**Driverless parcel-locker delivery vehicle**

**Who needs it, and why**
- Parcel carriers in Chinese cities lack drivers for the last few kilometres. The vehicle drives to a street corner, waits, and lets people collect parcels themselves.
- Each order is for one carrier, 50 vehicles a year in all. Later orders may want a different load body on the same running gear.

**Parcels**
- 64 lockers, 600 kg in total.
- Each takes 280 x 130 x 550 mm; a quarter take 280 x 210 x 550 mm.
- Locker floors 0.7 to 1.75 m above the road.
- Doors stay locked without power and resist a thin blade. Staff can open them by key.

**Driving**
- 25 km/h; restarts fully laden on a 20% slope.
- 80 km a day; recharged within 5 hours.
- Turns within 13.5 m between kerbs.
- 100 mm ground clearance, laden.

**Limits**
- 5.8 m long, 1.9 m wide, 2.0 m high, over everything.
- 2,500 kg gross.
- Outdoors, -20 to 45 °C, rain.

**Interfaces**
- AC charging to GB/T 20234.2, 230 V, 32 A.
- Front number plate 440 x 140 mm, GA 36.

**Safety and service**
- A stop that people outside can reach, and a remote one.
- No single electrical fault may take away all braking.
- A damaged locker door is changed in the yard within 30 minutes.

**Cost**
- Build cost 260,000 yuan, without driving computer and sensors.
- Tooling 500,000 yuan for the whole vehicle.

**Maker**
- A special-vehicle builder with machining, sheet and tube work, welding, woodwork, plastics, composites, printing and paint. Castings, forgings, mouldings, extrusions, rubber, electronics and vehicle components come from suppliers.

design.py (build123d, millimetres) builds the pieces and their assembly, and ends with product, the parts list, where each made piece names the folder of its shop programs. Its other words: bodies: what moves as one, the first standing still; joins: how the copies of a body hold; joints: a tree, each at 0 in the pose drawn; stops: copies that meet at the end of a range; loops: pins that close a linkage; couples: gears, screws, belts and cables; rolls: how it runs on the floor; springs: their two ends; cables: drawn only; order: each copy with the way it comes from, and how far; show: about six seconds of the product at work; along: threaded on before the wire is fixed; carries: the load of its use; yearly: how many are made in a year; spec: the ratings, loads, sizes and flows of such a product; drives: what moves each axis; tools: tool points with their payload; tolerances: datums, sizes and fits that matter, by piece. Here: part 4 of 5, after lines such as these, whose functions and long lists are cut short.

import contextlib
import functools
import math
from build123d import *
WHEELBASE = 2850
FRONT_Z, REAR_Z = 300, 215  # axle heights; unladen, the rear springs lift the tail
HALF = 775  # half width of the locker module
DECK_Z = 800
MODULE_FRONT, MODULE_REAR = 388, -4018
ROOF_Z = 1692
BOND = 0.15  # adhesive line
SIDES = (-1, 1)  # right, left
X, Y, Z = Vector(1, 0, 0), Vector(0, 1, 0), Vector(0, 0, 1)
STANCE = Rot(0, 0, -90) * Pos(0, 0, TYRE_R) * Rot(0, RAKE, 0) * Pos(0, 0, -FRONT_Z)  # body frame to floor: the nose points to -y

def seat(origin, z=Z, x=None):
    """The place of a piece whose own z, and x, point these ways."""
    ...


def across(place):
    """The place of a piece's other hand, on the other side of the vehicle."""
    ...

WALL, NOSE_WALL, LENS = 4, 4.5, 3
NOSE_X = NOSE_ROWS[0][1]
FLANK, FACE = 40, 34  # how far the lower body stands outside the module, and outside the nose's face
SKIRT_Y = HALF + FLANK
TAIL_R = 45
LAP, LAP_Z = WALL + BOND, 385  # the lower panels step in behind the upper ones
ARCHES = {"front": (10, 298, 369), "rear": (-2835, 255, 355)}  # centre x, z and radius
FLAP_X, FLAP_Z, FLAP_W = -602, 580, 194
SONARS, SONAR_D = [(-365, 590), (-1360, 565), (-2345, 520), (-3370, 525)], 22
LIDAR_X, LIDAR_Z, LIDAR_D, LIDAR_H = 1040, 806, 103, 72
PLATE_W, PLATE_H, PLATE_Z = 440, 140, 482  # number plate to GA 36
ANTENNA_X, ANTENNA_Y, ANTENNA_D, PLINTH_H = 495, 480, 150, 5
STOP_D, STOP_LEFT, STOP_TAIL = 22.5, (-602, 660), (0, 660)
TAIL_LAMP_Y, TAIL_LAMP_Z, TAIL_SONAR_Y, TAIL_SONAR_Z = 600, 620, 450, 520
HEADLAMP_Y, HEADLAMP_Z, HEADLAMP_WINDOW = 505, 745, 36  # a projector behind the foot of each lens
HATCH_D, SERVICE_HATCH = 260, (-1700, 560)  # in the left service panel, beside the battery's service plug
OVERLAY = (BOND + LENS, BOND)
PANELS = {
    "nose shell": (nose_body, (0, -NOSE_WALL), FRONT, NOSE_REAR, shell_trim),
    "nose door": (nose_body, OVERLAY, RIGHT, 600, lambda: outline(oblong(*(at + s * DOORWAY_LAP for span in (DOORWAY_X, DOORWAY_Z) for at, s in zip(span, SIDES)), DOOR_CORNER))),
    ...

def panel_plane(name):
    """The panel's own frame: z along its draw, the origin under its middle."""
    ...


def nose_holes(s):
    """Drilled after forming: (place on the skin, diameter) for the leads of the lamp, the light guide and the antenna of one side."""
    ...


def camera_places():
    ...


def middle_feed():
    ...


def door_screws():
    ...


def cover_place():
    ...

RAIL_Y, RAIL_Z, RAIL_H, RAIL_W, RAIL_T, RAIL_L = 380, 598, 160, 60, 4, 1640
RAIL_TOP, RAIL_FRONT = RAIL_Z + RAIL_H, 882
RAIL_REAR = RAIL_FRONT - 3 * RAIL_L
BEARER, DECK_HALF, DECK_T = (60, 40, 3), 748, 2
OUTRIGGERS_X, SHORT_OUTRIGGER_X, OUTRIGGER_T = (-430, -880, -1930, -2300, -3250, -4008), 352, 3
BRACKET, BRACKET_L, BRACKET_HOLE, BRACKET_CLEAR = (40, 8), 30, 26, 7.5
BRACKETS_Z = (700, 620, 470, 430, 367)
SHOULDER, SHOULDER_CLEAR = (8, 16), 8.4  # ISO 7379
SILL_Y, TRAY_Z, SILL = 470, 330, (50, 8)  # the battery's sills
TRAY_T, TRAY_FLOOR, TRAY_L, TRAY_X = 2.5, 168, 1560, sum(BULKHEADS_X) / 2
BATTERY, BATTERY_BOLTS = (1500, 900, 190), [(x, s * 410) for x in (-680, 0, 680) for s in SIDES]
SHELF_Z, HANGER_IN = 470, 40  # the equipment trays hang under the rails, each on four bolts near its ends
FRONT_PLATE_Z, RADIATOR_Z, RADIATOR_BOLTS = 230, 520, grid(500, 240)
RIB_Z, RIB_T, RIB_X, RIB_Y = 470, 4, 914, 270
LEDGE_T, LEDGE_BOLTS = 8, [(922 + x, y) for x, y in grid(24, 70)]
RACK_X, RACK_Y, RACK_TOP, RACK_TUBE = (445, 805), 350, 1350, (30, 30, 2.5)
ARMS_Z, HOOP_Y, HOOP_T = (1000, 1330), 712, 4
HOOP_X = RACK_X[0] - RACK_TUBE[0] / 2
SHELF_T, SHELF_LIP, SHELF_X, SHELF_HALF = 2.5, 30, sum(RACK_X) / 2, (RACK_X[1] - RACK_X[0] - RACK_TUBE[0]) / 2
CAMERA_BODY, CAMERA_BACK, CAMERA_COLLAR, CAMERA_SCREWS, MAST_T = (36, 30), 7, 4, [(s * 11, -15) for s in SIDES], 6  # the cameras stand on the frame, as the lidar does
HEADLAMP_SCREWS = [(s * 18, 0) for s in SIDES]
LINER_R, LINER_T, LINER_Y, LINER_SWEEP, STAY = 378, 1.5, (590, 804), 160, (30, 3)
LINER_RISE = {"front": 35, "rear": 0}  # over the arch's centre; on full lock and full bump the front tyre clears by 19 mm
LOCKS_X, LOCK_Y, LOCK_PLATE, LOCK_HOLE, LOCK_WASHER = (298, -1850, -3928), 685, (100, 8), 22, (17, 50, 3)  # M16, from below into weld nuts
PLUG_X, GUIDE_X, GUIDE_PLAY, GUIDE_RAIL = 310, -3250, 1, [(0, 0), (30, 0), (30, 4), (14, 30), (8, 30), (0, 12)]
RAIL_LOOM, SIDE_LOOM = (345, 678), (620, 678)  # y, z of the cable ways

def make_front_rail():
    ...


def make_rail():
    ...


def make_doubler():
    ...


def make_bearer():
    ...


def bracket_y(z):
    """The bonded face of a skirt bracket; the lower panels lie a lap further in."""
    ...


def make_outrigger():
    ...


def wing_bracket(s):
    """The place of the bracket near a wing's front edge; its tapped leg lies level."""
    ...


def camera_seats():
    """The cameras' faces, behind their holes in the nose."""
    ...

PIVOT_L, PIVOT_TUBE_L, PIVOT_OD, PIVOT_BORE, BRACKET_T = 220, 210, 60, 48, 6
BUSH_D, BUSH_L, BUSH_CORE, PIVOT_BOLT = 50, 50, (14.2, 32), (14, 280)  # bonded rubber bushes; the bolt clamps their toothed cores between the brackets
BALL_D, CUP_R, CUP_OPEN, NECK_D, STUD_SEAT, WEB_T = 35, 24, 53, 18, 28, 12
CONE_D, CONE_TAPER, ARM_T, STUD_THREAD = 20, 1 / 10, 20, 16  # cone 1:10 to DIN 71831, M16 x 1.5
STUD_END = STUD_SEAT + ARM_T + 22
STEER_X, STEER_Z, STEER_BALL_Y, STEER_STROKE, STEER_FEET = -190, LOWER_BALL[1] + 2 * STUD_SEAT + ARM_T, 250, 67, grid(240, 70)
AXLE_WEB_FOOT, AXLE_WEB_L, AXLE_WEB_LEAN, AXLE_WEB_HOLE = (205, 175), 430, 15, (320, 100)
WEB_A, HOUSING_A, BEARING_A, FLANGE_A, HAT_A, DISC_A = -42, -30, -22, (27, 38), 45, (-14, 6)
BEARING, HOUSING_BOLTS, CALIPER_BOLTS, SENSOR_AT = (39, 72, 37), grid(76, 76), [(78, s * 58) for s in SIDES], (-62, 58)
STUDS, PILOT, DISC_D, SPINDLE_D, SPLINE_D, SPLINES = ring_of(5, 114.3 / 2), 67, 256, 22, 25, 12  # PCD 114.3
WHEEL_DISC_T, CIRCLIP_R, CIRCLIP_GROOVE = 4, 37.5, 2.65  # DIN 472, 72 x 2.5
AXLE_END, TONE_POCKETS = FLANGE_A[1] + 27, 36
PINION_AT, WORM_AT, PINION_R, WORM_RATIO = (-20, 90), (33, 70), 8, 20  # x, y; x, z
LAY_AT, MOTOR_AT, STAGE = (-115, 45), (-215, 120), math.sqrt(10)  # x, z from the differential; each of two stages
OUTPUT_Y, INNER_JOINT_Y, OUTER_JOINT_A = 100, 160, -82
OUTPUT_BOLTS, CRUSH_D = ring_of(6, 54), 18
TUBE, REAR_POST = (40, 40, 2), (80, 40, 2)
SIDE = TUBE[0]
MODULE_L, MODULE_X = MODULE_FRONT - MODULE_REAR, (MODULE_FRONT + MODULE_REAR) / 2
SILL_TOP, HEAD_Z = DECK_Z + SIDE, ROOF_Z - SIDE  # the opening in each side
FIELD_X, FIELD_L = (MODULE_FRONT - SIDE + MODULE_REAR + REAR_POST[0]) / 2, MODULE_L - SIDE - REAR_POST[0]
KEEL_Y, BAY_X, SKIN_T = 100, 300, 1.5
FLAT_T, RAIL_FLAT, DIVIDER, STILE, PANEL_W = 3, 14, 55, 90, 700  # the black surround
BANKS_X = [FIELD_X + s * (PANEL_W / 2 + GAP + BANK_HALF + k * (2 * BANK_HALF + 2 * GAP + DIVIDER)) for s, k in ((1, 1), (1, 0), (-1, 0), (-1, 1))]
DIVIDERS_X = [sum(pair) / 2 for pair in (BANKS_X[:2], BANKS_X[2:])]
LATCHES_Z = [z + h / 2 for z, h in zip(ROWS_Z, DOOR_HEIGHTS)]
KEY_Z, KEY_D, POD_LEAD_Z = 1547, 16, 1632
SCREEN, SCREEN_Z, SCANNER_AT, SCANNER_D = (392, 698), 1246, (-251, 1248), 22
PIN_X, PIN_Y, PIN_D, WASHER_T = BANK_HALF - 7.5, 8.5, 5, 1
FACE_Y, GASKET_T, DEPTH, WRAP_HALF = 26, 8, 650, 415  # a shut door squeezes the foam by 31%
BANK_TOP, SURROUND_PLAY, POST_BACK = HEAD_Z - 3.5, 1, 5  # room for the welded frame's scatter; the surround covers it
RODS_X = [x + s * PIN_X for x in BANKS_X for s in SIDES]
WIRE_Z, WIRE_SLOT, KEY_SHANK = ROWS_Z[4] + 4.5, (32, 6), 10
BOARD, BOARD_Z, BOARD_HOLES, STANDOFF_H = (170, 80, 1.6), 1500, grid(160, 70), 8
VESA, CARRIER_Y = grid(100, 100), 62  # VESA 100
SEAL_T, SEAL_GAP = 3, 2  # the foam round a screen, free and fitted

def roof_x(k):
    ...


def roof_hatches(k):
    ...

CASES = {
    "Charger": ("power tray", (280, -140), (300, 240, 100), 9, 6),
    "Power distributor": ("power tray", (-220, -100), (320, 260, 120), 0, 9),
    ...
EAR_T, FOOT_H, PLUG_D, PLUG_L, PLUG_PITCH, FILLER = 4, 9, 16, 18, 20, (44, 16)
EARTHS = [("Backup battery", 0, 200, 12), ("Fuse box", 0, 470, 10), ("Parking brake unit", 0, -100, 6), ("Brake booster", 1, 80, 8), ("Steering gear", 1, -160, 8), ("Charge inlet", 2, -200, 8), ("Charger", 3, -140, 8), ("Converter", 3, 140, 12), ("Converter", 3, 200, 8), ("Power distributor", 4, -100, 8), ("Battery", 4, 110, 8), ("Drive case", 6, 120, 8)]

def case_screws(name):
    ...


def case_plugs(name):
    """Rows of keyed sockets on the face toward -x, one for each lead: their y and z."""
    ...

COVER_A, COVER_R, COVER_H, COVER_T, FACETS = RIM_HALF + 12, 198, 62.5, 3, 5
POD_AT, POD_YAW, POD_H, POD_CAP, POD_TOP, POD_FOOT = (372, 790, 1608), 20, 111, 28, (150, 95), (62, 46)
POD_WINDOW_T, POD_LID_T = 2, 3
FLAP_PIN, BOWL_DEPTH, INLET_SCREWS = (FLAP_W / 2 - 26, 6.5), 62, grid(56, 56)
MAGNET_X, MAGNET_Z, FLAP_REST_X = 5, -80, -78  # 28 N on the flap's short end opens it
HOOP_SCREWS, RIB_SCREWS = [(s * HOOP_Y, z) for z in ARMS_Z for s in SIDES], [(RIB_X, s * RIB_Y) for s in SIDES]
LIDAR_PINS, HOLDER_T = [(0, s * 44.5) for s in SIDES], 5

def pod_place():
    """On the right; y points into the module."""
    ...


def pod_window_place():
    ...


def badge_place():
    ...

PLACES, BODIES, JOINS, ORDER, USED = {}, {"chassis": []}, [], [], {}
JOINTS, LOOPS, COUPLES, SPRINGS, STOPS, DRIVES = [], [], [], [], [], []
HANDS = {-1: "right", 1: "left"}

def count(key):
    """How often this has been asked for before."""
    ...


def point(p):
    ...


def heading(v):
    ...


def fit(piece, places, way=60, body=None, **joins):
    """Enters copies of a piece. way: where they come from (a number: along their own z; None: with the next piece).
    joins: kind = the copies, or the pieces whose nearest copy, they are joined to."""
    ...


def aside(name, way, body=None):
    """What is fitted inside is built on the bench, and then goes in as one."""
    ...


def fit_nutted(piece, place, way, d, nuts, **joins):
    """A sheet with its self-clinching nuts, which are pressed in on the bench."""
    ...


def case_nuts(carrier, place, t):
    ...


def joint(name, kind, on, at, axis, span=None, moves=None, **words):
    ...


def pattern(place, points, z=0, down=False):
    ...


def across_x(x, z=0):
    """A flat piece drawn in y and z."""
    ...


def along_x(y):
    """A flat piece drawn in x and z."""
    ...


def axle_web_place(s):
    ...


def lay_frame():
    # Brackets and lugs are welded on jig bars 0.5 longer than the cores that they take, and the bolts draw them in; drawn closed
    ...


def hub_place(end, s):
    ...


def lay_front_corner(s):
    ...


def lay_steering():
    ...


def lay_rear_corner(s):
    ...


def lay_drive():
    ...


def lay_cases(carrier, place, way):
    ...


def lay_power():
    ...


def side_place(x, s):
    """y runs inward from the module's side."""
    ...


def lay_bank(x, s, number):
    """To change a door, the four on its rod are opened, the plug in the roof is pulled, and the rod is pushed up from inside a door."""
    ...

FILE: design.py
def lay_module():
    low, high, middle, edge = DECK_Z + SIDE / 2, ROOF_Z - SIDE / 2, (SILL_TOP + HEAD_Z) / 2, HALF - SIDE / 2
    ends, bay = (MODULE_FRONT - SIDE / 2, MODULE_REAR + SIDE / 2), [FIELD_X + k * BAY_X for k in SIDES]
    with aside("locker module", Z * 100):
        sills = fit("Module rail", [seat((MODULE_X, s * edge, low), X) for s in SIDES], Z * 60)
        ties = [fit(piece, seat((x, 0, low), Y), Z * 60, weld=sills) for piece, x in zip(("Front tie", "Tie"), ends)]
        keels = fit("Keel", [seat((MODULE_X, s * KEEL_Y, low), X, Y) for s in SIDES], Z * 60, weld=ties)
        shelf = fit("Plug plate", Pos(PLUG_X, 0, DECK_Z + 31.5), Z * 60, weld=[ties[0], *keels])
        uprights = []
        for s, sill, keel in zip(SIDES, sills, keels):
            fit("Short tie", [seat((x, s * (HALF - SIDE + KEEL_Y + SIDE / 2) / 2, low), Y) for x in bay], Z * 60, weld=[sill, keel])
            for x, tie in zip(LOCKS_X, (ties[:1], [], ties[1:])):
                pad = fit("Lock plate", Pos(x, s * LOCK_Y, DECK_Z + LOCK_PLATE[1] / 2), Z * -60, weld=[sill, *tie])
                fit("Weld nut M16", Pos(x, s * LOCK_Y, DECK_Z + LOCK_PLATE[1]), weld=pad)
            posts = [fit("Front post", Pos(ends[0], s * edge, middle), weld=sill), *fit("Post", [Pos(x, s * (edge - FLAT_T - BOND), middle) for x in bay], weld=sill)]
            posts += fit("Post", [Pos(x, s * (edge - POST_BACK), middle) for x in DIVIDERS_X], weld=sill)
            uprights.append([*posts, fit("Rear post", Pos(MODULE_REAR + REAR_POST[0] / 2, s * edge, middle), weld=sill)])
        heads = [fit("Head rail", seat((MODULE_X, s * edge, high), X, Y * s), Z * 60, weld=posts) for s, posts in zip(SIDES, uprights)]
        for s, head in zip(SIDES, heads):
            fit("Lifting sleeve", [Pos(x, s * edge, HEAD_Z) for x in DIVIDERS_X], weld=head)
        bows = fit("Tie", [seat((x, 0, high), Y) for x in (ends[0], MODULE_X + MODULE_L / 6, MODULE_X - MODULE_L / 6, ends[1])], Z * 60, weld=heads)
        carriers = [side_place(FIELD_X, s) * seat((0, CARRIER_Y, SCREEN_Z), Y, X) for s in SIDES]
        for carrier, posts in zip(carriers, uprights):
            fit_nutted("Screen carrier", carrier, Plane(carrier).z_dir * 60, 5, case_nuts("screen carrier", carrier, SHELF_T), weld=posts[1:3])
        fit("Module plug", Pos(PLUG_X, 0, DECK_Z + 32.5))
        fit("Tapping screw 4.8x13", pattern(Pos(PLUG_X, 0, DECK_Z + 35.5), [(0, s * 34) for s in SIDES]))
        for s, carrier, sill, head, posts in zip(SIDES, carriers, sills, heads, uprights):
            fit("Cable bush", seat((ends[0], s * (HALF - SIDE), POD_LEAD_Z), Y * -s), press=posts[0])
            screen = fit("Screen", carrier * Pos(0, 0, -SHELF_T), -100)
            fit("Screen seal", carrier * Pos(0, 0, FLAT_T + SEAL_GAP - SEAL_T / 2 - CARRIER_Y), -30, glue=screen)
            fit("Cap screw M4x10, thread lock", pattern(carrier, VESA))
            lay_cases("screen carrier", carrier, Plane(carrier).z_dir * 100)
            for number, x in enumerate(BANKS_X):
                lay_bank(x, s, number + 1)
            flat, out, wraps = lambda x, z, *axes: seat((x, s * (HALF - FLAT_T / 2), z), *axes), Y * s * 30, [f"Wrap-{k + 1 + 4 * (s > 0)}" for k in range(4)]
            for z, tube in ((SILL_TOP + BOND + RAIL_FLAT / 2, sill), (HEAD_Z - BOND - RAIL_FLAT / 2, head)):
                fit("Surround rail", flat(FIELD_X, z, X, Z), out, glue=[tube, *wraps])
            fit("Divider", [flat(x, middle) for x in DIVIDERS_X], out, glue="Wrap")
            fit("Stile", [flat(FIELD_X + k * (FIELD_L - STILE) / 2, middle) for k in SIDES], out, glue="Wrap")
            face = side_place(FIELD_X, s) * seat((0, FLAT_T / 2, SCREEN_Z), -Y, X)
            with aside(HANDS[s] + " centre panel", out * 2):
                fit("Scanner", face * Pos(SCANNER_AT[0], SCANNER_AT[1] - SCREEN_Z, FLAT_T / 2), glue=fit("Centre panel", face, glue=posts[1:3] + wraps[1:3]))
        for k, piece in enumerate(("Roof sheet", "Middle roof sheet", "Rear roof sheet")):
            place = Pos(roof_x(k), 0, ROOF_Z + BOND + SKIN_T / 2)
            sheet = fit(piece, place, glue=heads + bows[k : k + 2])
            fit("Roof hatch", pattern(place, roof_hatches(k), SKIN_T / 2 + BOND), glue=sheet)
        for s, head in zip(SIDES, heads):
            fit("Rod plug", [Pos(x, s * (HALF - PIN_Y), ROOF_Z + BOND + SKIN_T) for x in RODS_X], press=head)
        for k, x in enumerate((MODULE_FRONT + BOND + SKIN_T / 2, MODULE_REAR - BOND - SKIN_T / 2)):
            fit("End wall", across_x(x), X * (30 - 60 * k), glue=[ties[k], bows[-k], *[posts[-k] for posts in uprights]])
    locks, under = [(x, s * LOCK_Y) for x in LOCKS_X for s in SIDES], DECK_Z - DECK_T - LOCK_PLATE[1]
    fit("Washer M16", pattern(Pos(), locks, under, True), 40)
    fit("Bolt M16x45, thread lock", pattern(Pos(), locks, under - LOCK_WASHER[2], True), 50)
    fit("Lifting plug", [Pos(x, s * edge, ROOF_Z + BOND + SKIN_T) for x in DIVIDERS_X for s in SIDES])


def lay_wheels():
    for end in ("front", "rear"):
        for s in SIDES:
            hub, wheel = hub_place(end, s), f"{end} {HANDS[s]} wheel"
            rim, cover = fit("Rim", hub, None, wheel), hub * Pos(0, 0, COVER_A) * Rot(0, 0, 30 if end == "front" else 20)
            fit("Tyre", hub, 300, wheel)
            fit("Wheel nut", pattern(hub, STUDS, HAT_A + WHEEL_DISC_T), body=wheel)
            with aside(wheel + " cover", Y * s * 80, wheel):
                fit("Trim ring", cover, -60, glue=fit("Wheel cover", cover), clamp=rim)


def fit_panel(name, s=0, far=300, **joins):
    """A formed panel, laid on along its draw; s: its side, if it has one."""
    piece = f"{HANDS[s]} {name}" if s else name
    place = Location(panel_plane(piece if piece in PANELS else name))
    return fit(piece.capitalize(), across(place) if s > 0 else place, far, **joins)


def sonar_place(x, z, s):
    return seat((x, s * SKIRT_Y, z), Y * s)


def tail_place(y, z):
    return seat((MODULE_REAR - TAIL_R - FLANK, y, z), -X, Y)


def flap_place():
    return Pos(FLAP_X, -SKIRT_Y, FLAP_Z)

def lay_nose():
    ledge = Pos(LIDAR_X, 0, LIDAR_Z)
    with aside("lidar", X * 200):
        fit("Dowel 4x12", pattern(ledge, LIDAR_PINS, 1 - LEDGE_T), press=fit("Lidar ledge", ledge))
        fit("Lidar window", ledge, None)
        fit("Lidar", ledge)
        fit("Countersunk screw M6x16, thread lock", pattern(ledge, [(0, 0)], -LEDGE_T, True))
    fit("Cap screw M6x16, thread lock", pattern(Pos(), LEDGE_BOLTS, LIDAR_Z))
    for place in camera_seats():
        fit("Camera seal", place, 30, glue=fit("Camera", place, Y * 60))
        fit("Cap screw M4x12, thread lock", [place * seat((-CAMERA_BODY[0] / 2 - MAST_T, *p), -X) for p in CAMERA_SCREWS], 30)
    for s in SIDES:
        lamp = across_x(RAIL_FRONT + RAIL_T, HEADLAMP_Z) * Pos(s * HEADLAMP_Y, 0)
        fit("Headlamp", lamp)
        fit("Cap screw M5x10, thread lock", pattern(lamp, HEADLAMP_SCREWS, -RAIL_T, True), 20)
    with aside("nose", X * 800):
        shell = fit_panel("nose shell")
        fit("Insert M5", door_screws(), 20, press=shell)
        hoop = across_x(HOOP_X + HOOP_T)
        fit_nutted("Nose hoop", hoop, X * -100, 6, pattern(hoop, HOOP_SCREWS), glue=shell)
        for s in SIDES:
            roof = nose_holes(s)[2][0]
            fit_panel("light guide", s, glue=fit_panel("band side", s, glue=shell))
            fit_panel("lamp lens", s, glue=fit_panel("lamp panel", s, glue=shell))
            fit("Antenna", roof * Pos(0, 0, PLINTH_H), glue=fit(HANDS[s].title() + " plinth", roof, glue=shell))
        fit_panel("middle light guide", glue=fit_panel("band middle", glue=shell))
        fit_panel("roof pane", glue=shell)
        fit("Badge", badge_place(), glue=shell)
        fit("Camera pane", camera_places()[1] * Pos(0, 0, 0.1), glue=shell)
    fit("Cap screw M6x12, thread lock", pattern(across_x(HOOP_X - RACK_TUBE[2]), HOOP_SCREWS, 0, True), 100)
    fit("Nose door", across(Location(panel_plane("nose door"))), 100)
    fit("Button screw M5x8", [place * Pos(0, 0, OVERLAY[0]) for place in door_screws()], 20)


def lay_stop(name, place):
    button = fit("Stop button", place, None, name)
    joint(name, "slide", "chassis", place.position, -Plane(place).z_dir, [0, 4], holds_by=[button, fit("Stop switch", place, 80)])
    fit("Ring nut", place * Pos(0, 0, -WALL) * Rot(180, 0, 0))


def lay_charge_port(wing):
    port, (x, y) = flap_place(), FLAP_PIN
    floor, magnet = port * seat((0, BOWL_DEPTH, 0), -Y), port * seat((MAGNET_X, 7, MAGNET_Z), Y)
    with aside("charge port", Y * 100):
        bowl = fit("Charge bowl", port, glue=wing)
        fit("Charge inlet", floor, 120)
        fit("Tapping screw 4.8x16", pattern(floor, INLET_SCREWS, 4), 100)
        keeper = fit("Magnet", magnet, -30, glue=bowl)
        with aside("flap", Y * -60, "charge flap"):
            flap = fit("Charge flap", port)
            catch = fit("Magnet", magnet * Pos(0, 0, -3), glue=flap)
        fit("Dowel 3x50", port * Pos(x, y, -25), 160, glue=bowl)
    joint("charge flap", "hinge", "chassis", (port * Pos(x, y, 0)).position, Z, [0, 90], holds_by=[catch, keeper])
    STOPS.append({"joint": "charge flap", "at": 90, "between": [flap, bowl]})


def flank_brackets(hangs, s):
    """The clamped ones, and those that slide."""
    places = lambda hangs, off: [seat((x + k * off, s * bracket_y(z), z), Z * s * k, Y * -s) for x, k, heights in hangs for z in heights]
    return places(hangs[:1], OUTRIGGER_T / 2), places(hangs[1:], SHOULDER[1] / 2)


def tail_brackets(s):
    return [seat((MODULE_REAR - TAIL_R - FLANK + LAP, s * (RAIL_Y - RAIL_T - OUTRIGGER_T), z), Z * -s, X) for z in BRACKETS_Z[::3]]


def lay_brackets(places, skin):
    fit("Panel bracket", places, Plane(places[0]).x_dir * 60, glue=skin)


def screw_brackets(places, screw, grip):
    """Along the flanks they are reached from below, between the outriggers."""
    for place in places:
        bracket, flank, inward = Plane(place), place.position.X > MODULE_REAR, 100 if place.position.X < 0 else 280
        fit(screw, place * seat((BRACKET_HOLE, -grip, 0), -Y), [bracket.y_dir * -24, bracket.x_dir * inward, Z * -bracket.origin.Z] if flank else 16)


# panel: (outrigger, its front or back, heights of the brackets); it is clamped at the first
HANGS = {
    "sill": [(-880, 1, [367]), (-430, -1, [367]), (-1930, -1, [367]), (-2300, 1, [367])],
    "rear valance": [(-3250, -1, [367]), (-4008, 1, [367])],
    "service panel": [(-1930, 1, [620, 430]), (-880, -1, [620, 430])],
    "rear quarter": [(-3250, -1, [700, 470]), (-1930, -1, [700, 470]), (-2300, 1, [700, 470]), (-4008, 1, [700, 470])],
    "wing": [(-430, 1, [700, 470]), (SHORT_OUTRIGGER_X, -1, [700]), (-880, 1, [700, 470])],
}
SONAR_PANELS = ("wing", "service panel", "rear quarter", "rear quarter")


def lay_body():
    for s in SIDES:
        out, pod = Y * s, across(pod_place()) if s > 0 else pod_place()
        with aside(HANDS[s] + " pod", out * 100 + X * 100):
            shell = fit(HANDS[s].title() + " pod", pod, glue=["Front post", "Roof sheet-1"])
            fit("Pod camera", pod * pod_window_place(), glue=shell)
            fit("Pod window", pod * pod_window_place() * Pos(0, 0, BOND + POD_WINDOW_T / 2), glue=shell)
            fit("Pod lid", pod * Pos(0, 0, POD_H + POD_LID_T / 2), glue=shell)
        for k, (arch, (x, z, _)) in enumerate(ARCHES.items()):
            fit("Arch liner", along_x(s * sum(LINER_Y) / 2) * Pos(x, z + LINER_RISE[arch]) * Rot(0, 0, 90 - LINER_SWEEP / 2), out * 300, glue=[f"Liner stay-{4 * (s > 0) + 2 * k + n}" for n in (1, 2)])
        for name, hangs in HANGS.items():
            clamped, sliding = flank_brackets(hangs, s)
            with aside(f"{HANDS[s]} {name}", out * 200):
                skin = fit_panel(name, s)
                lay_brackets(clamped + sliding, skin)
                fit("Sonar", [sonar_place(x, z, s) for (x, z), on in zip(SONARS, SONAR_PANELS) if on == name], glue=skin)
                if name == "service panel" and s > 0:
                    fit("Service hatch", sonar_place(*SERVICE_HATCH, s) * Pos(0, 0, BOND), glue=skin)
                if name == "wing":
                    lay_brackets([wing_bracket(s)], skin)
                    fit_panel("valance trim", s, glue=fit_panel("front valance", s, -100, glue=skin))
                    lay_stop("left stop button", sonar_place(*STOP_LEFT, s)) if s > 0 else lay_charge_port(skin)
            screw_brackets(clamped, "Flange screw M6x12, thread lock", OUTRIGGER_T)
            screw_brackets(sliding, "Shoulder screw, thread lock", SHOULDER[1])
        fit("Shoulder screw, thread lock", wing_bracket(s) * seat((BRACKET_HOLE, -SHOULDER[1], 0), -Y), [Z * -30, out * -150, Z * -550])
    with aside("fascia", X * 400):
        skin = fit_panel("fascia")
        fit("Fascia cover", cover_place(), X * -60, glue=skin)
        lip = fit_panel("bumper", far=-200, glue=skin)
        fit_nutted("Fascia rib", Pos(0, 0, RIB_Z), X * -300, 6, pattern(Pos(), RIB_SCREWS, RIB_Z + RIB_T), glue=skin)
        for s in SIDES:
            fit_panel("bumper trim", s, glue=skin)
            fit_panel("bumper insert", s, glue=lip)
        holder = across_x(NOSE_X + FACE + BOND + HOLDER_T / 2, PLATE_Z)
        fit("Number plate", holder * Pos(0, 0, (HOLDER_T + SKIN_T) / 2), glue=fit("Plate holder", holder, glue=skin))
    fit("Cap screw M6x16, thread lock", pattern(Pos(), RIB_SCREWS, RIB_Z - SILL[1], True), 300)
    brackets = tail_brackets(-1) + tail_brackets(1)
    with aside("tail", X * -200):
        skin = fit_panel("rear fascia")
        fit_panel("rear apron", far=-100, glue=skin)
        lay_brackets(brackets, skin)
        fit("Sonar", [tail_place(s * TAIL_SONAR_Y, TAIL_SONAR_Z) for s in SIDES], glue=skin)
        fit("Tail lamp", [tail_place(s * TAIL_LAMP_Y, TAIL_LAMP_Z) for s in SIDES], glue=skin)
        lay_stop("tail stop button", tail_place(*STOP_TAIL))
    screw_brackets(brackets, "Cap screw M6x12, thread lock", OUTRIGGER_T)


lay_frame()
for side in SIDES:
    lay_front_corner(side)
    lay_rear_corner(side)
lay_steering()
lay_drive()
lay_power()
lay_wheels()
lay_nose()
lay_module()
lay_body()


# ---------------------------------------------------------------- cables and hoses
CABLES = []
RISER_X, RISER_Y, AISLE_Y = 856, 280, 60
LATCH_PLUGS, BUS_PLUGS = [(-63 + 18 * k, 30) for k in range(8)], [(s * 62, -30) for s in SIDES]  # on the lock board
HARNESS, ORANGE, HOSE, EARTH = "black rubber", "#e8701a plastic", "dark grey rubber", "#8fb51e plastic"


def cable(d, way, finish=HARNESS):
    """way: its corners, each a point on the chassis or (body, point). Corners are rounded."""
    way = [(p[0], Vector(p[1])) if isinstance(p, tuple) and isinstance(p[0], str) else ("chassis", Vector(p)) for p in way]
    runs = [b - a for (_, a), (_, b) in zip(way, way[1:])]
    through = [(*way[0], runs[0])]
    for (body, p), before, after in zip(way[1:], runs, runs[1:]):
        cut = min(5 * d, before.length * (0.9 if before is runs[0] else 0.48), after.length * (0.9 if after is runs[-1] else 0.48))
        through += [(body, p - before.normalized() * cut, before), (body, p + after.normalized() * cut, after)]
    CABLES.append({"d": d, "finish": finish, "through": [[body, point(p), heading(v.normalized())] for body, p, v in [*through, (*way[-1], runs[-1])]]})


def socket(name, lead=50, place=None):
    """A case's next free socket, and a point straight ahead of it."""
    y, z = case_plugs(name)[count((name, str(place)))]
    return [((place or PLACES[name][0]) * Pos(-CASES[name][2][0] / 2 - PLUG_L - k, y, z)).position for k in (0, lead)]


def loom(d, a, b, s=1, finish=HARNESS):
    """From one unit to another, up the nose and inside a rail: the left for signals and 12 V, the right for traction and coolant."""
    n, (y, z) = count(s), RAIL_LOOM
    lane = Vector(6 * (n // 3 % 5 - 2), 8 * (n % 3 - 1), 8 * (n // 3 % 9 - 4)) if s > 0 else Vector(0, 20 * (n % 2) - 10, 22 * (n // 2 % 4) - 33)

    def drop(end):
        if isinstance(end, str):
            end = socket(end, max(50, 4 * d))
            end[1].X = RISER_X + lane.X if end[1].Z > DECK_Z else end[1].X
        last = Vector(end[-1])
        if last.Z > DECK_Z:
            entry = Vector(RISER_X + lane.X, RISER_Y + lane.Y, last.Z)
            return (end if (entry - last).length > 8 * d else end[:-1]), entry
        return end + [Vector(last.X, last.Y, z + lane.Z)] * (abs(last.Z - z) > 40), Vector(last.X, s * y + lane.Y, z + lane.Z)

    (a, on), (b, off) = drop(a), drop(b)
    bend = [Vector(RISER_X + lane.X, RISER_Y + lane.Y, z + lane.Z + 20), Vector(RISER_X - 116, y + lane.Y, z + lane.Z)] * ((on.Z > DECK_Z) != (off.Z > DECK_Z))
    cable(d, [*a, *([on, *(bend if on.Z > DECK_Z else bend[::-1]), off] if (on - off).length > 8 * d else []), *b[::-1]], finish)


def under_rail(x, s):
    return [(x, s * 500, 550), (x, s * RISER_Y, 550)]


def behind(place, *depths):
    return [(place * Pos(0, 0, -depth)).position for depth in depths]


def lay_cables():
    battery, inverter = (lambda y: [(TRAY_X - BATTERY[0] / 2 + 85, y, z) for z in (TRAY_FLOOR + BATTERY[2] + 30, SHELF_Z + 60)]), lambda x, y: [(x - WHEELBASE, y, z) for z in (REAR_Z + MOTOR_AT[1] + 184, RAIL_LOOM[1])]
    for k in range(2):
        plug = socket("Power distributor")[0]
        cable(14, [*battery(plug.Y), plug], ORANGE)
        loom(14, "Power distributor", inverter(-120 - 30 * k, -20), -1, ORANGE)
    for name in ("Charger", "Converter"):
        loom(9, "Power distributor", name, -1, ORANGE)
    inlet = lambda dx: [(FLAP_X + dx, y, FLAP_Z - z) for y, z in ((BOWL_DEPTH + 40 - SKIRT_Y, 0), (-620, 0), (-500, 50), (-180, 50))]
    loom(14, inlet(0), "Charger", -1, ORANGE)
    radiator = lambda y, z: [(RAIL_FRONT - x, y, z) for x in (42, 120)]
    for a, b in (("Coolant pump", "Charger"), ("Charger", inverter(-200, 10)), (inverter(-260, 10), radiator(-200, 660))):
        loom(16, a, b, -1, HOSE)
    # The tank is the highest point of the loop, 60 mm over the hoses at the raised tail; air rises to it from the radiator's top
    for y, end in ((200, radiator(200, 660)), (160, socket("Coolant pump", 64))):
        tank, last = socket("Coolant tank", 80), Vector(end[-1])
        cable(16, [*tank, (tank[1].X, y, tank[1].Z), (RISER_X - 94, y, 770), *[(last.X, last.Y, 720)] * (last.X < RISER_X - 200), *end[::-1]], HOSE)
    tank, booster = socket("Brake fluid tank", 35), socket("Brake booster")
    cable(8, [*tank, (tank[1].X, 260, tank[1].Z), (tank[1].X, 260, 720), (booster[1].X, booster[1].Y, 700), *booster[::-1]], HOSE)
    steering = lambda dx: [(STEER_X + WORM_AT[0] + dx, y, STEER_Z + WORM_AT[1]) for y in (-95, -160)]
    module, fan = lambda y: [(PLUG_X, y, z) for z in (DECK_Z - 30, RAIL_LOOM[1])], [(RAIL_FRONT - x, 0, RADIATOR_Z) for x in (116, 180)]
    for d, end in ((12, "Converter"), (12, "Backup battery"), (10, steering(0)), (8, "Brake booster"), (8, module(12))):
        loom(d, "Fuse box", end)
    for end in ("Coolant pump", fan, "Horn", "Driving computer", "Vehicle controller", "Safety relay", "Ethernet switch", "Router", "Roadside radio", "Navigation unit"):
        loom(6, "Fuse box", end)
    loom(6, "Backup battery", "Parking brake unit")
    for end in (steering(-15), "Brake booster", "Parking brake unit", "Charger", "Power distributor", battery(80), inverter(-120, 200), "Driving computer", "Safety relay", "Fuse box"):
        loom(5, "Vehicle controller", end)
    lidar = [(x, 0, LIDAR_Z + 10) for x in (LIDAR_X - LIDAR_D / 2, RISER_X)]
    cameras = [behind(place, CAMERA_BODY[1], 70) for place in PLACES["Camera"]]
    for end in (lidar, *cameras, *(module(y) for y in (3, -3, -9, -15)), "Driving computer", "Router", "Roadside radio", "Navigation unit"):
        loom(5, "Ethernet switch", end)
    left, tail = PLACES["Stop switch"]
    for end in ("Power distributor", "Brake booster", "Parking brake unit", [*behind(left, 45, 130), *under_rail(STOP_LEFT[0], 1)], behind(tail, 45, 160)):
        loom(5, "Safety relay", end)
    for (name, _, y, d), stud in zip(EARTHS, PLACES["Earth stud"]):
        way, eye = {"Steering gear": steering(15), "Charge inlet": inlet(16), "Battery": battery(y), "Drive case": inverter(-260, y)}.get(name) or socket(name), stud.position - Z * 10
        top = Vector(*tuple(way[-1])[:2], eye.Z)
        cable(d, [*way, top, eye + (top - eye).normalized() * 6.5], EARTH)
    feed = behind(middle_feed(), -3.5, 45)
    loom(3, "Fuse box", [*feed, (feed[1].X, feed[1].Y, 850)])
    for s, radio in zip(SIDES, ("Roadside radio", "Router")):
        lamp, guide, roof = (place for place, _ in nose_holes(s))
        for k, receiver in zip(SIDES, ("Navigation unit", radio)):
            loom(4, receiver, [Vector(p) + X * k * 2.2 for p in (*behind(roof, -PLINTH_H, 80), (600, s * 380, 1450), (680, 60, 1390), (RISER_X - 30, 200, 1340))])
        loom(5, "Fuse box", [*behind(PLACES["Headlamp"][s > 0], 0, 35), (RISER_X, s * 440, 825)])
        loom(4, "Fuse box", [*behind(lamp, -BOND, 40), (RISER_X, s * 440, 880)])
        loom(3, "Fuse box", [*behind(guide, -3.5, 40), (RISER_X, s * 440, 835)])
        loom(4, "Fuse box", [*behind(tail_place(s * TAIL_LAMP_Y, TAIL_LAMP_Z), 19, 60), (RAIL_REAR + 10, s * TAIL_LAMP_Y, 560), *under_rail(RAIL_REAR + 150, s)])
        sonars = [[*behind(sonar_place(x, z, s), 22, 120), (x, s * SIDE_LOOM[0], SIDE_LOOM[1])] for x, z in SONARS]
        sonars.append([*behind(tail_place(s * TAIL_SONAR_Y, TAIL_SONAR_Z), 22, 60), (RAIL_REAR - 5, s * SIDE_LOOM[0], SIDE_LOOM[1])])
        loom(4, "Vehicle controller", [*sonars[0][:2], *under_rail(SONARS[0][0] + 30, s)])
        for a, b in zip(sonars, sonars[1:]):
            cable(4, a + b[::-1])
        for end, link in (("front", "knuckle"), ("rear", "arm")):
            hub, on = hub_place(end, s), f"{end} {HANDS[s]} {link}"
            lead = lambda x, y, a: [(on, (hub * Pos(x, y * Plane(hub).y_dir.Z, a - k)).position) for k in (0, 30)]
            x = hub.position.X
            loom(4, "Vehicle controller", [*lead(*SENSOR_AT, WEB_A - 8), *([(-90, s * 480, 380), (-90, s * 420, 560), *behind(axle_web_place(s) * Pos(0, AXLE_WEB_HOLE[0]), s * 40, s * -50)] if end == "front" else [(x + 10, s * 480, 380), (x - 10, s * 400, 500), (x, s * 280, 520)])])
            slack = [(150, s * 480, 260), (180, s * 380, 210), (190, s * 280, 290), (145, s * 280, 470)] if end == "front" else [(x - 130, s * 430, 250), (x - 80, s * 400, 440), (x - 45, s * 300, 540)]
            loom(6, "Brake booster", [*lead(122, 0, -78 if end == "front" else -122), *slack], finish=HOSE)
            if end == "rear":
                loom(6, "Parking brake unit", [*lead(122, 30, -122), *[Vector(p) + Z * 12 + X * 10 for p in slack]])
    lay_module_cables()


def lay_module_cables():
    plug = lambda y, z: [(PLUG_X, y, h) for h in (DECK_Z + 57.5, z)]
    for s, terminal, boards in zip(SIDES, PLACES["Terminal computer"], (PLACES["Lock board"][:4], PLACES["Lock board"][4:])):
        at = lambda place, *p: (place * Pos(*p)).position
        carrier = PLACES["Screen carrier"][s > 0]
        aisle = lambda p: [*p, Vector(p[-1].X, s * AISLE_Y, p[-1].Z)]
        port = lambda: socket("Terminal computer", 45, terminal)
        bus = lambda board, k, rise: [at(board, *BUS_PLUGS[k], z) for z in (BOARD[2], rise)]
        for d, y in ((8, 5), (5, 12)):  # 12 V, and its own Ethernet link
            way = aisle(port())
            cable(d, [*plug(s * y, way[-1].Z), *way[::-1]])
        for near, far in (boards[1::-1], boards[2:]):
            cable(5, aisle(port()) + bus(near, 0, 55)[::-1])
            cable(5, bus(near, 1, 75) + bus(far, 0, 75)[::-1])
        cable(6, [port()[0], at(carrier, 0, 0, 35), at(carrier, 0, 0, -SHELF_T)])
        scanner = PLACES["Scanner"][s > 0]
        cable(3, [*port(), at(carrier, 60, -230, 90), at(scanner, 0, 230, -150), at(scanner, 0, 230, -42), *behind(scanner, 42, 22)])
        post = MODULE_FRONT - SIDE / 2
        cable(3, [*behind(PLACES["Pod camera"][s > 0], 14, 26), (post, s * (HALF + 16), POD_LEAD_Z), (post, s * 600, POD_LEAD_Z), (PLUG_X, s * 18, POD_LEAD_Z), plug(s * 18, 0)[0]])
        for x, board in zip(BANKS_X, boards):
            bank = side_place(x, s)
            for row, z in enumerate(LATCHES_Z):
                for k in SIDES:
                    lane, pin = k * (KEY_SHANK / 2 + 1.1 + 2.1 * row), LATCH_PLUGS[3 - row if k > 0 else 4 + row]
                    way = [at(bank, *p) for p in ((k * 14, 14, z + 32), (k * 14, 14, z + 44), (lane, 14, z + 64), (lane, 14, WIRE_Z), (lane, DEPTH + 40, WIRE_Z))]
                    cable(2, way + [at(board, *pin, h) for h in (32, BOARD[2])])


lay_cables()

S235, S355, DC01, AL5052, AL6063 = "mild steel S235", "structural steel S355", "steel DC01", "aluminium 5052-H32", "aluminium 6063-T6"
WHITE, DOOR_WHITE, BLACK = "#f2f3f5 paint", "#e9eaec paint", "#1b1c1e paint"
DAMPER = "coil-over damper, 488 mm between eyes, 90 mm stroke, 92 N/mm, with adjustable seat, bump and rebound stops"  # set to 4.5 kN
REAR_DAMPER = "coil-over damper, 488 mm between eyes, 90 mm stroke, 157 N/mm, with adjustable seat, bump and rebound stops"  # set to 4.7 kN
EYE_BUSH = "bonded rubber bush 32 x 32 with steel core, for M12"
ARM_BUSH = "flanged bonded rubber bush 50 x 50 with steel shell and toothed core 32 x 110, for M14, 30 kN"
BALL_JOINT = "bolt-on suspension ball joint, 35 mm ball, cone 20 at 1:10, M16 x 1.5, with boot"
RACK = "by-wire steering rack with 20:1 worm reducer, 12 V 700 W brushless motor, two angle sensors and tie rods"
DRIVE = "electric axle with 320 V 18 kW motor, resolver, inverter, 10:1 reducer, differential and rubber mounts"
HALF_SHAFT = "plunging half-shaft with two booted joints"
WHEEL = "steel wheel 5J x 14 for 700 kg with van tyre 175/70 R14C 95/93, 690 kg"  # fully laden, a rear one carries 615 kg
HATCH = "inspection hatch 260 mm with key-screwed lid and O-ring"
LAMP_PANEL = "flexible LED light sheet 12 V 8 W, white and amber, for position light and turn signal"
LATCH = "solenoid latch 12 V 1.5 A with sheathed bolt, return spring, manual release and door switch"


def made(material, finish, **words):
    return {"material": material, "finish": finish, **words}


def bought(name, grams, finish="zinc steel", material="steel", **words):
    return {"bought": name, "grams": grams, "finish": finish, "material": material, **words}


def thread(d, z0, z1, pitch=None):
    return {"male": True, "d": d, "pitch": pitch or COARSE[d], "from": [0, 0, z0], "to": [0, 0, z1]}


def tapped(d, mouth, way, pitch=None):
    return {"male": False, "d": d, "pitch": pitch or COARSE[d], "from": list(mouth), "to": list(Vector(mouth) + way)}


def feet(name):
    return [tapped(5, (*p, 0), Z * FOOT_H) for p in case_screws(name)]


COARSE = {4: 0.7, 5: 0.8, 6: 1, 8: 1.25, 10: 1.5, 12: 1.75, 14: 2, 16: 2}
CONE_THREAD = thread(STUD_THREAD, STUD_SEAT + ARM_T - 1, STUD_END, 1.5)
AXLE_THREAD = thread(20, FLANGE_A[1] - 3, AXLE_END, 1.5)
PIECES = {
    "Front rail": made(S235, BLACK),
    "Rail": made(S235, BLACK),
    "Doubler": made(S235, BLACK),
    "Bearer": made(S235, BLACK),
    "Outrigger": made(S235, BLACK),
    "Short outrigger": made(S235, BLACK),
    "Rear stay": made(S235, BLACK),
    "Lock plate": made(S235, BLACK),
    "Locating pin": made(S235, BLACK),
    "Liner stay": made(S235, BLACK),
    "Bulkhead": made(S235, BLACK),
    "Battery sill": made(S235, BLACK),
    "Drive beam": made(S235, BLACK),
    "Crush tube": made(S235, BLACK),
    "Power tray": made(S235, BLACK),
    "Front tray": made(S235, BLACK),
    "Front plate": made(S235, BLACK),
    "Bumper gusset": made(S235, BLACK),
    "Wing stay": made(S235, BLACK),
    "Crash box": made(S235, BLACK),
    "Bumper beam": made(S235, BLACK),
    "Rib stay": made(S235, BLACK),
    "Battery tray": made(S235, BLACK),
    "Rack foot": made(S235, BLACK),
    "Rack post": made(S235, BLACK),
    "Rack arm": made(S235, BLACK),
    "Tank shelf": made(S235, BLACK),
    "Lower shelf": made(S235, BLACK),
    "Middle shelf": made(S235, BLACK),
    "Upper shelf": made(S235, BLACK),
    "Camera mast": made(S235, BLACK),
    "Damper tie": made(S235, BLACK),
    "Axle bulkhead": made(S355, BLACK),
    "Axle web": made(S355, BLACK),
    "Pivot bracket": made(S355, BLACK),
    "Pivot gusset": made(S355, BLACK),
    "Pivot beam": made(S355, BLACK),
    "Damper gusset": made(S355, BLACK),
    "Damper lug": made(S355, BLACK),
    "Pivot tube": made(S355, BLACK),
    "Lower wishbone": made(S355, BLACK),
    "Upper wishbone": made(S355, BLACK),
    "Trailing arm": made(S355, BLACK),
    "Arm cap": made(S355, BLACK),
    "Arm stub": made(S355, BLACK),
    "Hub carrier": made(S355, BLACK),
    "Right steering arm": made(S355, BLACK),
    "Left steering arm": made(S355, BLACK),
    "Upper lug": made(S355, BLACK),
    "Pivot bush": bought(ARM_BUSH, 170, "black rubber", "rubber"),
    "Bush core": bought(ARM_BUSH, 550),
    "Pivot cam": bought("eccentric alignment bush 22 x 14, 2 mm throw, with hexagon flange", 45),
    "Pivot bolt": bought("hexagon bolt ISO 4014 M14 x 280, class 10.9", 365, threads=[thread(PIVOT_BOLT[0], 53 - PIVOT_BOLT[1], -PIVOT_BOLT[1])]),
    "Hub housing": made("steel C45", "zinc steel"),
    "Hub": made("alloy steel 42CrMo4", "zinc steel"),
    "Front deck": made(AL5052, "aluminium"),
    "Middle deck": made(AL5052, "aluminium"),
    "Rear deck": made(AL5052, "aluminium"),
    "Guide rail": made(AL6063, "aluminium"),
    "Ball joint": bought(BALL_JOINT, 680),
    "Ball stud": bought(BALL_JOINT, 280, threads=[CONE_THREAD]),
    "Joint boot": bought(BALL_JOINT, 8, "black rubber", "rubber"),
    "Stud nut": {"bought": "ISO10511 M16x1.5"},
    "Damper sleeve": bought(EYE_BUSH, 35),
    "Damper bush": bought(EYE_BUSH, 25, "black rubber", "rubber"),
    "Road spring": bought(DAMPER, 1900, "#c0281e paint"),
    "Damper rod": bought(DAMPER, 950, "chrome"),
    "Damper body": bought(DAMPER, 1900, BLACK),
    "Rear road spring": bought(REAR_DAMPER, 2900, "#c0281e paint"),
    "Rear damper rod": bought(REAR_DAMPER, 950, "chrome"),
    "Rear damper body": bought(REAR_DAMPER, 1900, BLACK),
    "Inner race": bought("sealed double-row wheel bearing DAC 39 x 72 x 37", 240),
    "Outer race": bought("sealed double-row wheel bearing DAC 39 x 72 x 37", 320),
    "Circlip": bought("internal circlip DIN 472, 72 x 2.5", 18, "blackened steel", "spring steel", flexible=True),
    "Wheel stud": bought("knurled wheel stud M12 x 1.5 x 40", 45, threads=[thread(12, 11, 40, 1.5)]),
    "Spindle": bought("splined hub spindle M20 x 1.5", 600, threads=[AXLE_THREAD]),
    "Axle nut": {"bought": "ISO10511 M20x1.5"},
    "Brake disc": bought("vented brake disc 256 x 20, PCD 114.3, with a tone ring of 36 pockets", 4900, "cast iron", "cast iron"),
    "Front caliper": bought("floating hydraulic brake caliper with pads", 3200, threads=[tapped(12, (*p, HOUSING_A), Z * 14) for p in CALIPER_BOLTS]),
    "Rear caliper": bought("floating hydraulic brake caliper with pads and 12 V parking motor", 3900, threads=[tapped(12, (*p, HOUSING_A), Z * 14) for p in CALIPER_BOLTS]),
    "Speed sensor": bought("Hall wheel-speed sensor 12 V, M12", 30, "black plastic", "PA6-GF30", threads=[thread(12, 0, -24)]),
    "Rack housing": bought(RACK, 4200, "aluminium", "aluminium A380", threads=[tapped(10, (-PIVOT_L / 2 - BRACKET_T - STEER_X, y, z), X * -22) for y, z in STEER_FEET]),
    "Rack bar": bought(RACK, 2300),
    "Steering pinion": bought(RACK, 700),
    "Steering stator": bought(RACK, 1300, "copper"),
    "Steering rotor": bought(RACK, 900),
    "Tie rod": bought(RACK, 1000, BLACK),
    "Tie rod stud": bought(RACK, 280, threads=[CONE_THREAD]),
    "Tie rod boot": bought(RACK, 8, "black rubber", "rubber"),
    "Drive case": bought(DRIVE, 24000, "aluminium", "aluminium A380"),
    "Traction stator": bought(DRIVE, 18000, "copper"),
    "Traction rotor": bought(DRIVE, 13000),
    "Layshaft": bought(DRIVE, 4200),
    "Differential": bought(DRIVE, 7500),
    "Drive output": bought(DRIVE, 1900, threads=[tapped(10, (*p, OUTPUT_Y), Z * -12) for p in OUTPUT_BOLTS]),
    "Drive mount": bought(DRIVE, 90, "black rubber", "rubber"),
    "Mount core": bought(DRIVE, 115),
    "Mount washer": bought("rebound washer 13 x 64 x 5", 120),
    "Inner joint": bought(HALF_SHAFT, 1600),
    "Joint cage": bought(HALF_SHAFT, 150),
    "Shaft sleeve": bought(HALF_SHAFT, 1400, BLACK),
    "Shaft bar": bought(HALF_SHAFT, 1400, BLACK),
    "Outer joint": bought(HALF_SHAFT, 1500, threads=[AXLE_THREAD]),
    "Battery": bought("lithium iron phosphate traction battery 320 V 25 kWh with management board, thermistors, fuse and service plug", 220000, "dark grey paint", "aluminium", threads=[tapped(10, (*p, 0), Z * 24) for p in BATTERY_BOLTS]),
    "Radiator": bought("radiator with fan motor 12 V 100 W", 3600, "black plastic", "aluminium"),
    "Fan": bought("radiator with fan motor 12 V 100 W", 400, "black plastic", "PA6-GF30"),
    "Charger": bought("on-board charger 230 V to 320 V, 6.6 kW, liquid-cooled", 9000, "aluminium", "aluminium", threads=feet("Charger")),
    "Power distributor": bought("power distribution box 320 V with fuses, precharge, insulation monitor and two 200 A contactors", 7000, "#e8701a paint", "aluminium", threads=feet("Power distributor")),
    "Converter": bought("DC converter 320 V to 12 V, 2 kW", 3000, "aluminium", "aluminium", threads=feet("Converter")),
    "Brake booster": bought("electro-hydraulic brake-by-wire unit 12 V 400 W, two circuits, with a wired stop input that brakes when open", 6000, "aluminium", "aluminium", threads=feet("Brake booster")),
    "Parking brake unit": bought("electric parking brake controller 12 V 30 A for two caliper motors, with a wired stop input that brakes when open", 600, "aluminium", "aluminium", threads=feet("Parking brake unit")),
    "Brake fluid tank": bought("remote brake fluid reservoir 0.35 l with filler cap", 480, "white plastic", "PP", threads=feet("Brake fluid tank")),
    "Horn": bought("horn and low-speed warning sounder 12 V 48 W", 350, "black plastic", "PP", threads=feet("Horn")),
    "Backup battery": bought("sealed lead battery 12 V 36 Ah with terminal fuses of 150 A and 40 A", 11000, "black plastic", "PP", threads=feet("Backup battery")),
    "Coolant pump": bought("coolant pump 12 V 60 W", 800, "black plastic", "PP", threads=feet("Coolant pump")),
    "Coolant tank": bought("coolant expansion tank 1.5 l with filler and pressure cap", 1500, "white plastic", "PP", threads=feet("Coolant tank")),
    "Driving computer": bought("fanless driving computer 12 V 120 W", 5500, "dark grey paint", "aluminium", threads=feet("Driving computer")),
    "Vehicle controller": bought("vehicle control unit 12 V 8 W with three CAN buses", 900, "aluminium", "aluminium", threads=feet("Vehicle controller")),
    "Fuse box": bought("sealed fuse and relay box 12 V 150 A with main switch, earth rail and CAN-switched outputs", 1400, "black plastic", "PP", threads=feet("Fuse box")),
    "Safety relay": bought("two-channel safety relay 12 V with radio stop, watchdog and three outputs", 350, "yellow plastic", "PP", threads=feet("Safety relay")),
    "Ethernet switch": bought("vehicle Ethernet switch 12 V 30 W, 11 ports with power over the data lines", 800, "aluminium", "aluminium", threads=feet("Ethernet switch")),
    "Router": bought("5G vehicle router 12 V 10 W", 600, "aluminium", "aluminium", threads=feet("Router")),
    "Roadside radio": bought("V2X radio 12 V 8 W", 600, "aluminium", "aluminium", threads=feet("Roadside radio")),
    "Navigation unit": bought("inertial and satellite navigation unit 12 V 5 W", 700, "blue paint", "aluminium", threads=feet("Navigation unit")),
    "Terminal computer": bought("fanless terminal computer 12 V 15 W with RS-485", 1000, "dark grey paint", "aluminium"),
    "Module socket": bought("sealed blind-mate socket 12 V 30 A with four Ethernet links, floating 2 mm each way", 140, "black plastic", "PA6-GF30"),
    "Module plug": bought("sealed blind-mate plug 12 V 30 A with four Ethernet links", 120, "black plastic", "PA6-GF30"),
    "Module rail": made(S235, WHITE),
    "Head rail": made(S235, WHITE),
    "Lifting sleeve": bought("weld-in threaded sleeve M12, 20 x 42", 65, WHITE, threads=[tapped(12, (0, 0, SIDE + BOND + SKIN_T), Z * -(SIDE + BOND + SKIN_T))]),
    "Lifting plug": bought("flat sealing screw plug M12", 3, "white plastic", "PA6", threads=[thread(12, 0, -10)]),
    "Rod plug": bought("ribbed EPDM sealing plug 9 x 42", 3, "white plastic", "rubber"),
    "Post": made(S235, WHITE),
    "Rear post": made(S235, WHITE),
    "Tie": made(S235, WHITE),
    "Front tie": made(S235, WHITE),
    "Keel": made(S235, WHITE),
    "Short tie": made(S235, WHITE),
    "Plug plate": made(S235, WHITE),
    "Screen carrier": made(S235, WHITE),
    "Roof hatch": bought(HATCH, 450, "white plastic", "ASA"),
    "Service hatch": bought(HATCH, 450, "white plastic", "ASA"),
    "Roof sheet": made(AL5052, WHITE),
    "Middle roof sheet": made(AL5052, WHITE),
    "Rear roof sheet": made(AL5052, WHITE),
    "End wall": made(AL5052, WHITE),
    "Surround rail": made(AL6063, BLACK),
    "Divider": made(AL6063, BLACK),
    "Stile": made(AL6063, BLACK),
    "Centre panel": made(AL5052, BLACK),
    "Wrap": made(DC01, "dark grey paint"),
    "Partition": made(DC01, "dark grey paint"),
    "Shelf": made(DC01, "dark grey paint"),
    "Face plate": made(DC01, "dark grey paint"),
    "Hinge lug": made(S355, "dark grey paint"),
    "Wire grommet": bought("oblong EPDM grommet 32 x 6", 1, "black rubber", "rubber"),
    "Door": made(S355, DOOR_WHITE),
    "Tall door": made(S355, DOOR_WHITE),
    "Striker": made(S355, DOOR_WHITE),
    "Lock strip": made(DC01, DOOR_WHITE),
    "Ejector spring": made("stainless spring steel 301", "stainless steel", flexible=True),
    "Cable bush": bought("ribbed grommet sleeve 7 x 10 x 40", 2, "black plastic", "PA6"),
    "Clinch nut M5": {"bought": "CLINCH M5"},
    "Clinch nut M6": {"bought": "CLINCH M6"},
    "Weld nut": bought("flanged weld nut M10", 14, BLACK, threads=[tapped(10, (0, 0, 0), Z * 10)]),
    "Weld nut M16": bought("flanged weld nut M16", 45, WHITE, threads=[tapped(16, (0, 0, 0), Z * 16)]),
    "Earth stud": bought("weld-on earth stud M8 with cap nut", 20, "copper"),
    "Gasket": made("foam", "black rubber"),
    "Hinge rod": made("stainless spring steel 301", "stainless steel"),
    "Lock board": made("FR4", "green plastic"),
    "Door washer": {"bought": "NYLON M5"},
    "Standoff": {"bought": "STANDOFF M3x8"},
    "Latch": bought(LATCH, 140),
    "Latch bolt": bought(LATCH, 20),
    "Key lock": bought("key-operated panel screw M6 with a 16 mm barrel", 30, "chrome", "stainless steel 304", threads=[thread(6, -FACE_Y, -FACE_Y - 7)]),
    "Screen": bought("32 inch outdoor touch screen 12 V 45 W, VESA 100", 9500, "#0b0d0f paint", "glass", threads=[tapped(4, (*p, 0), Z * -10) for p in VESA]),
    "Screen seal": bought("self-adhesive closed-cell EPDM foam tape 10 x 3", 10, "black rubber", "foam"),
    "Scanner": bought("code scanner 5 V 1 W", 30, "dark grey plastic", "ABS"),
    "Bolt M16x45, thread lock": {"bought": "ISO4017 M16x45"},
    "Rim": bought(WHEEL, 7500, BLACK),
    "Tyre": bought(WHEEL, 8800, "black rubber", "rubber"),
    "Wheel nut": bought("flanged wheel nut M12 x 1.5 for hub-centred wheels", 35, threads=[tapped(12, (0, 0, 0), Z * 15, 1.5)]),
    "Front post": made(S235, WHITE),
    "Wheel cover": made("ABS", "#26282b paint"),
    "Trim ring": bought("spring clip ring for a 14 inch wheel trim", 180, "black plastic", "ABS"),
    "Nose shell": made("ABS", WHITE),
    "Nose door": made("ABS", WHITE),
    "Fascia": made("ABS", WHITE),
    "Fascia cover": made("PA12", WHITE),
    "Right wing": made("ABS", WHITE),
    "Left wing": made("ABS", WHITE),
    "Right service panel": made("ABS", WHITE),
    "Left service panel": made("ABS", WHITE),
    "Right rear quarter": made("ABS", WHITE),
    "Left rear quarter": made("ABS", WHITE),
    "Right sill": made("ABS", WHITE),
    "Left sill": made("ABS", WHITE),
    "Right rear valance": made("ABS", WHITE),
    "Left rear valance": made("ABS", WHITE),
    "Right front valance": made("ABS", WHITE),
    "Left front valance": made("ABS", WHITE),
    "Rear fascia": made("ABS", WHITE),
    "Rear apron": made("ABS", WHITE),
    "Bumper": made("ABS", "#17181a plastic"),
    "Right band side": made("PC", "#1a1514 plastic"),
    "Left band side": made("PC", "#1a1514 plastic"),
    "Band middle": made("PC", "#1a1514 plastic"),
    "Roof pane": made("PC", "#5d626b plastic"),
    "Right lamp lens": made("PC", "#a99a9a plastic"),
    "Left lamp lens": made("PC", "#a99a9a plastic"),
    "Right lamp panel": bought(LAMP_PANEL + ", right", 25, "white plastic", "PET"),
    "Left lamp panel": bought(LAMP_PANEL + ", left", 25, "white plastic", "PET"),
    "Right bumper insert": made("PC", "#c4c6ca plastic"),
    "Left bumper insert": made("PC", "#c4c6ca plastic"),
    "Right light guide": bought("flexible LED light strip 12 V 8 W, 16 x 1.5, right", 45, "#5a4c48 plastic", "PVC"),
    "Right bumper trim": bought("self-adhesive trim strip 9 x 2, right", 10, "#9a9ca0 plastic", "PVC"),
    "Left light guide": bought("flexible LED light strip 12 V 8 W, 16 x 1.5, left", 45, "#5a4c48 plastic", "PVC"),
    "Left bumper trim": bought("self-adhesive trim strip 9 x 2, left", 10, "#9a9ca0 plastic", "PVC"),
    "Right valance trim": bought("self-adhesive trim strip 9 x 2, right end", 1, "#9a9ca0 plastic", "PVC"),
    "Left valance trim": bought("self-adhesive trim strip 9 x 2, left end", 1, "#9a9ca0 plastic", "PVC"),
    "Middle light guide": bought("flexible LED light strip 12 V 4 W, 16 x 1.5, middle", 25, "#5a4c48 plastic", "PVC"),
    "Right pod": made("PA12", BLACK),
    "Left pod": made("PA12", BLACK),
    "Pod window": made("acrylic", "#b4b5b8 plastic"),
    "Pod lid": made("ABS", "white plastic"),
    "Right plinth": made("PA12", WHITE),
    "Left plinth": made("PA12", WHITE),
    "Charge flap": made("PA12", WHITE),
    "Charge bowl": made("PA12", "dark grey plastic"),
    "Badge": made("PA12", "#d5d7dc paint"),
    "Plate holder": made("ABS", "#d5d7dc plastic"),
    "Number plate": made(AL5052, "#2c2224 paint"),
    "Lidar ledge": made(AL5052, BLACK),
    "Nose hoop": made(AL5052, BLACK),
    "Fascia rib": made(AL5052, BLACK),
    "Arch liner": made(AL5052, BLACK),
    "Panel bracket": made(AL6063, "aluminium"),
    "Lidar": bought("16-line lidar 12 V 8 W", 760, "aluminium", "aluminium", threads=[tapped(6, (0, 0, 0), Z * 10)]),
    "Lidar window": bought("16-line lidar 12 V 8 W", 70, "#16343c plastic", "PC"),
    "Camera": bought("sealed vehicle camera 12 V 2 W, 36 x 36, with two M4 side holes", 70, "black plastic", "aluminium", threads=[tapped(4, (-CAMERA_BODY[0] / 2, *p), X * 8) for p in CAMERA_SCREWS]),
    "Camera seal": bought("self-adhesive closed-cell EPDM foam ring 24 x 34 x 4", 1, "black rubber", "foam"),
    "Camera pane": made("acrylic", "#b4b5b8 plastic"),
    "Pod camera": bought("fisheye camera 12 V 2 W, 22 mm", 20, "black plastic", "aluminium"),
    "Sonar": bought("ultrasonic sensor 12 V 0.3 W, LIN", 15, "#d8d9db paint", "PBT-GF30"),
    "Headlamp": bought("LED projector headlamp 12 V 20 W, dipped beam, with aiming screws", 320, "aluminium", "aluminium", threads=[tapped(5, (*p, 0), Z * 9) for p in HEADLAMP_SCREWS]),
    "Antenna": bought("satellite and mobile antenna dome, 150 mm", 400, "white plastic", "ASA"),
    "Tail lamp": bought("LED rear lamp 12 V 10 W: tail, stop, turn and reversing lights, with reflector", 200, "#a3161a plastic", "PC"),
    "Stop switch": bought("emergency stop button 22 mm, latching, two break contacts", 45, "yellow plastic", "PA6", threads=[thread(22, -2, -16, 1.5)]),
    "Ring nut": bought("panel nut M22 x 1.5", 4, "black plastic", "PA6", threads=[tapped(22, (0, 0, 0), Z * 6, 1.5)]),
    "Stop button": bought("emergency stop button 22 mm, latching, two break contacts", 15, "red plastic", "PA6"),
    "Charge inlet": bought("charging inlet GB/T 20234.2, 230 V 32 A", 250, "black plastic", "PA6-GF30"),
    "Magnet": {"bought": "MAGNET 6x3"},
    "Dowel 4x12": {"bought": "ISO2338 4x12"},
    "Dowel 3x50": {"bought": "ISO2338 3x50"},
    "Countersunk screw M6x16, thread lock": {"bought": "ISO10642 M6x16"},

    "Bolt M12x25, thread lock": {"bought": "ISO4017 M12x25"},
    "Bolt M12x65": {"bought": "ISO4017 M12x65"},
    "Bolt M12x110": {"bought": "ISO4017 M12x110"},
    "Bolt M10x20, thread lock": {"bought": "ISO4017 M10x20"},
    "Bolt M10x25, thread lock": {"bought": "ISO4017 M10x25"},
    "Bolt M8x12, thread lock": {"bought": "ISO4017 M8x12"},
    "Cap screw M10x20, thread lock": {"bought": "ISO4762 M10x20"},
    "Cap screw M6x12, thread lock": {"bought": "ISO4762 M6x12"},
    "Cap screw M6x16, thread lock": {"bought": "ISO4762 M6x16"},
    "Cap screw M5x10, thread lock": {"bought": "ISO4762 M5x10"},
    "Cap screw M4x10, thread lock": {"bought": "ISO4762 M4x10"},
    "Cap screw M4x12, thread lock": {"bought": "ISO4762 M4x12"},
    "Flange screw M6x12, thread lock": bought("flanged socket screw M6 x 12", 6, threads=[thread(6, 0, -12)]),
    "Shoulder screw, thread lock": bought("shoulder screw ISO 7379, 8 x 16, M6", 14, threads=[thread(6, -SHOULDER[1], -SHOULDER[1] - 11)]),
    "Button screw M5x8": {"bought": "ISO7380 M5x8"},
    "Insert M5": {"bought": "INSERT M5x4"},
    "Pan screw M3x6": {"bought": "ISO7045 M3x6"},
    "Tapping screw 2.9x6.5": {"bought": "TAPPING 2.9x6.5"},
    "Tapping screw 4.8x13": {"bought": "TAPPING 4.8x13"},
    "Tapping screw 4.8x16": {"bought": "TAPPING 4.8x16"},
    "Nut M10": {"bought": "ISO7040 M10"},
    "Nut M12": {"bought": "ISO7040 M12"},
    "Nut M14": {"bought": "ISO7040 M14"},
    "Washer M16": bought("large washer ISO 7093, 17 x 50 x 3", 41),
}

RIDE = {f"{end} {hand} {arm}": 0 for end, arm in (("front", "lower arm"), ("rear", "arm")) for hand in HANDS.values()}
DELIVERY = ["right bank 1 door A3", "right bank 2 door B1", "right bank 3 door A4"]


def placed(piece, name):
    return [STANCE * place * piece for place in PLACES[name]]


if __name__ == "__main__":
    assembly = Compound(children=[
        *placed(make_front_rail(), "Front rail"),  # Front rail
        *placed(make_rail(), "Rail"),  # Rail
        *placed(make_doubler(), "Doubler"),  # Doubler
        *placed(make_bearer(), "Bearer"),  # Bearer
        *placed(make_outrigger(), "Outrigger"),  # Outrigger
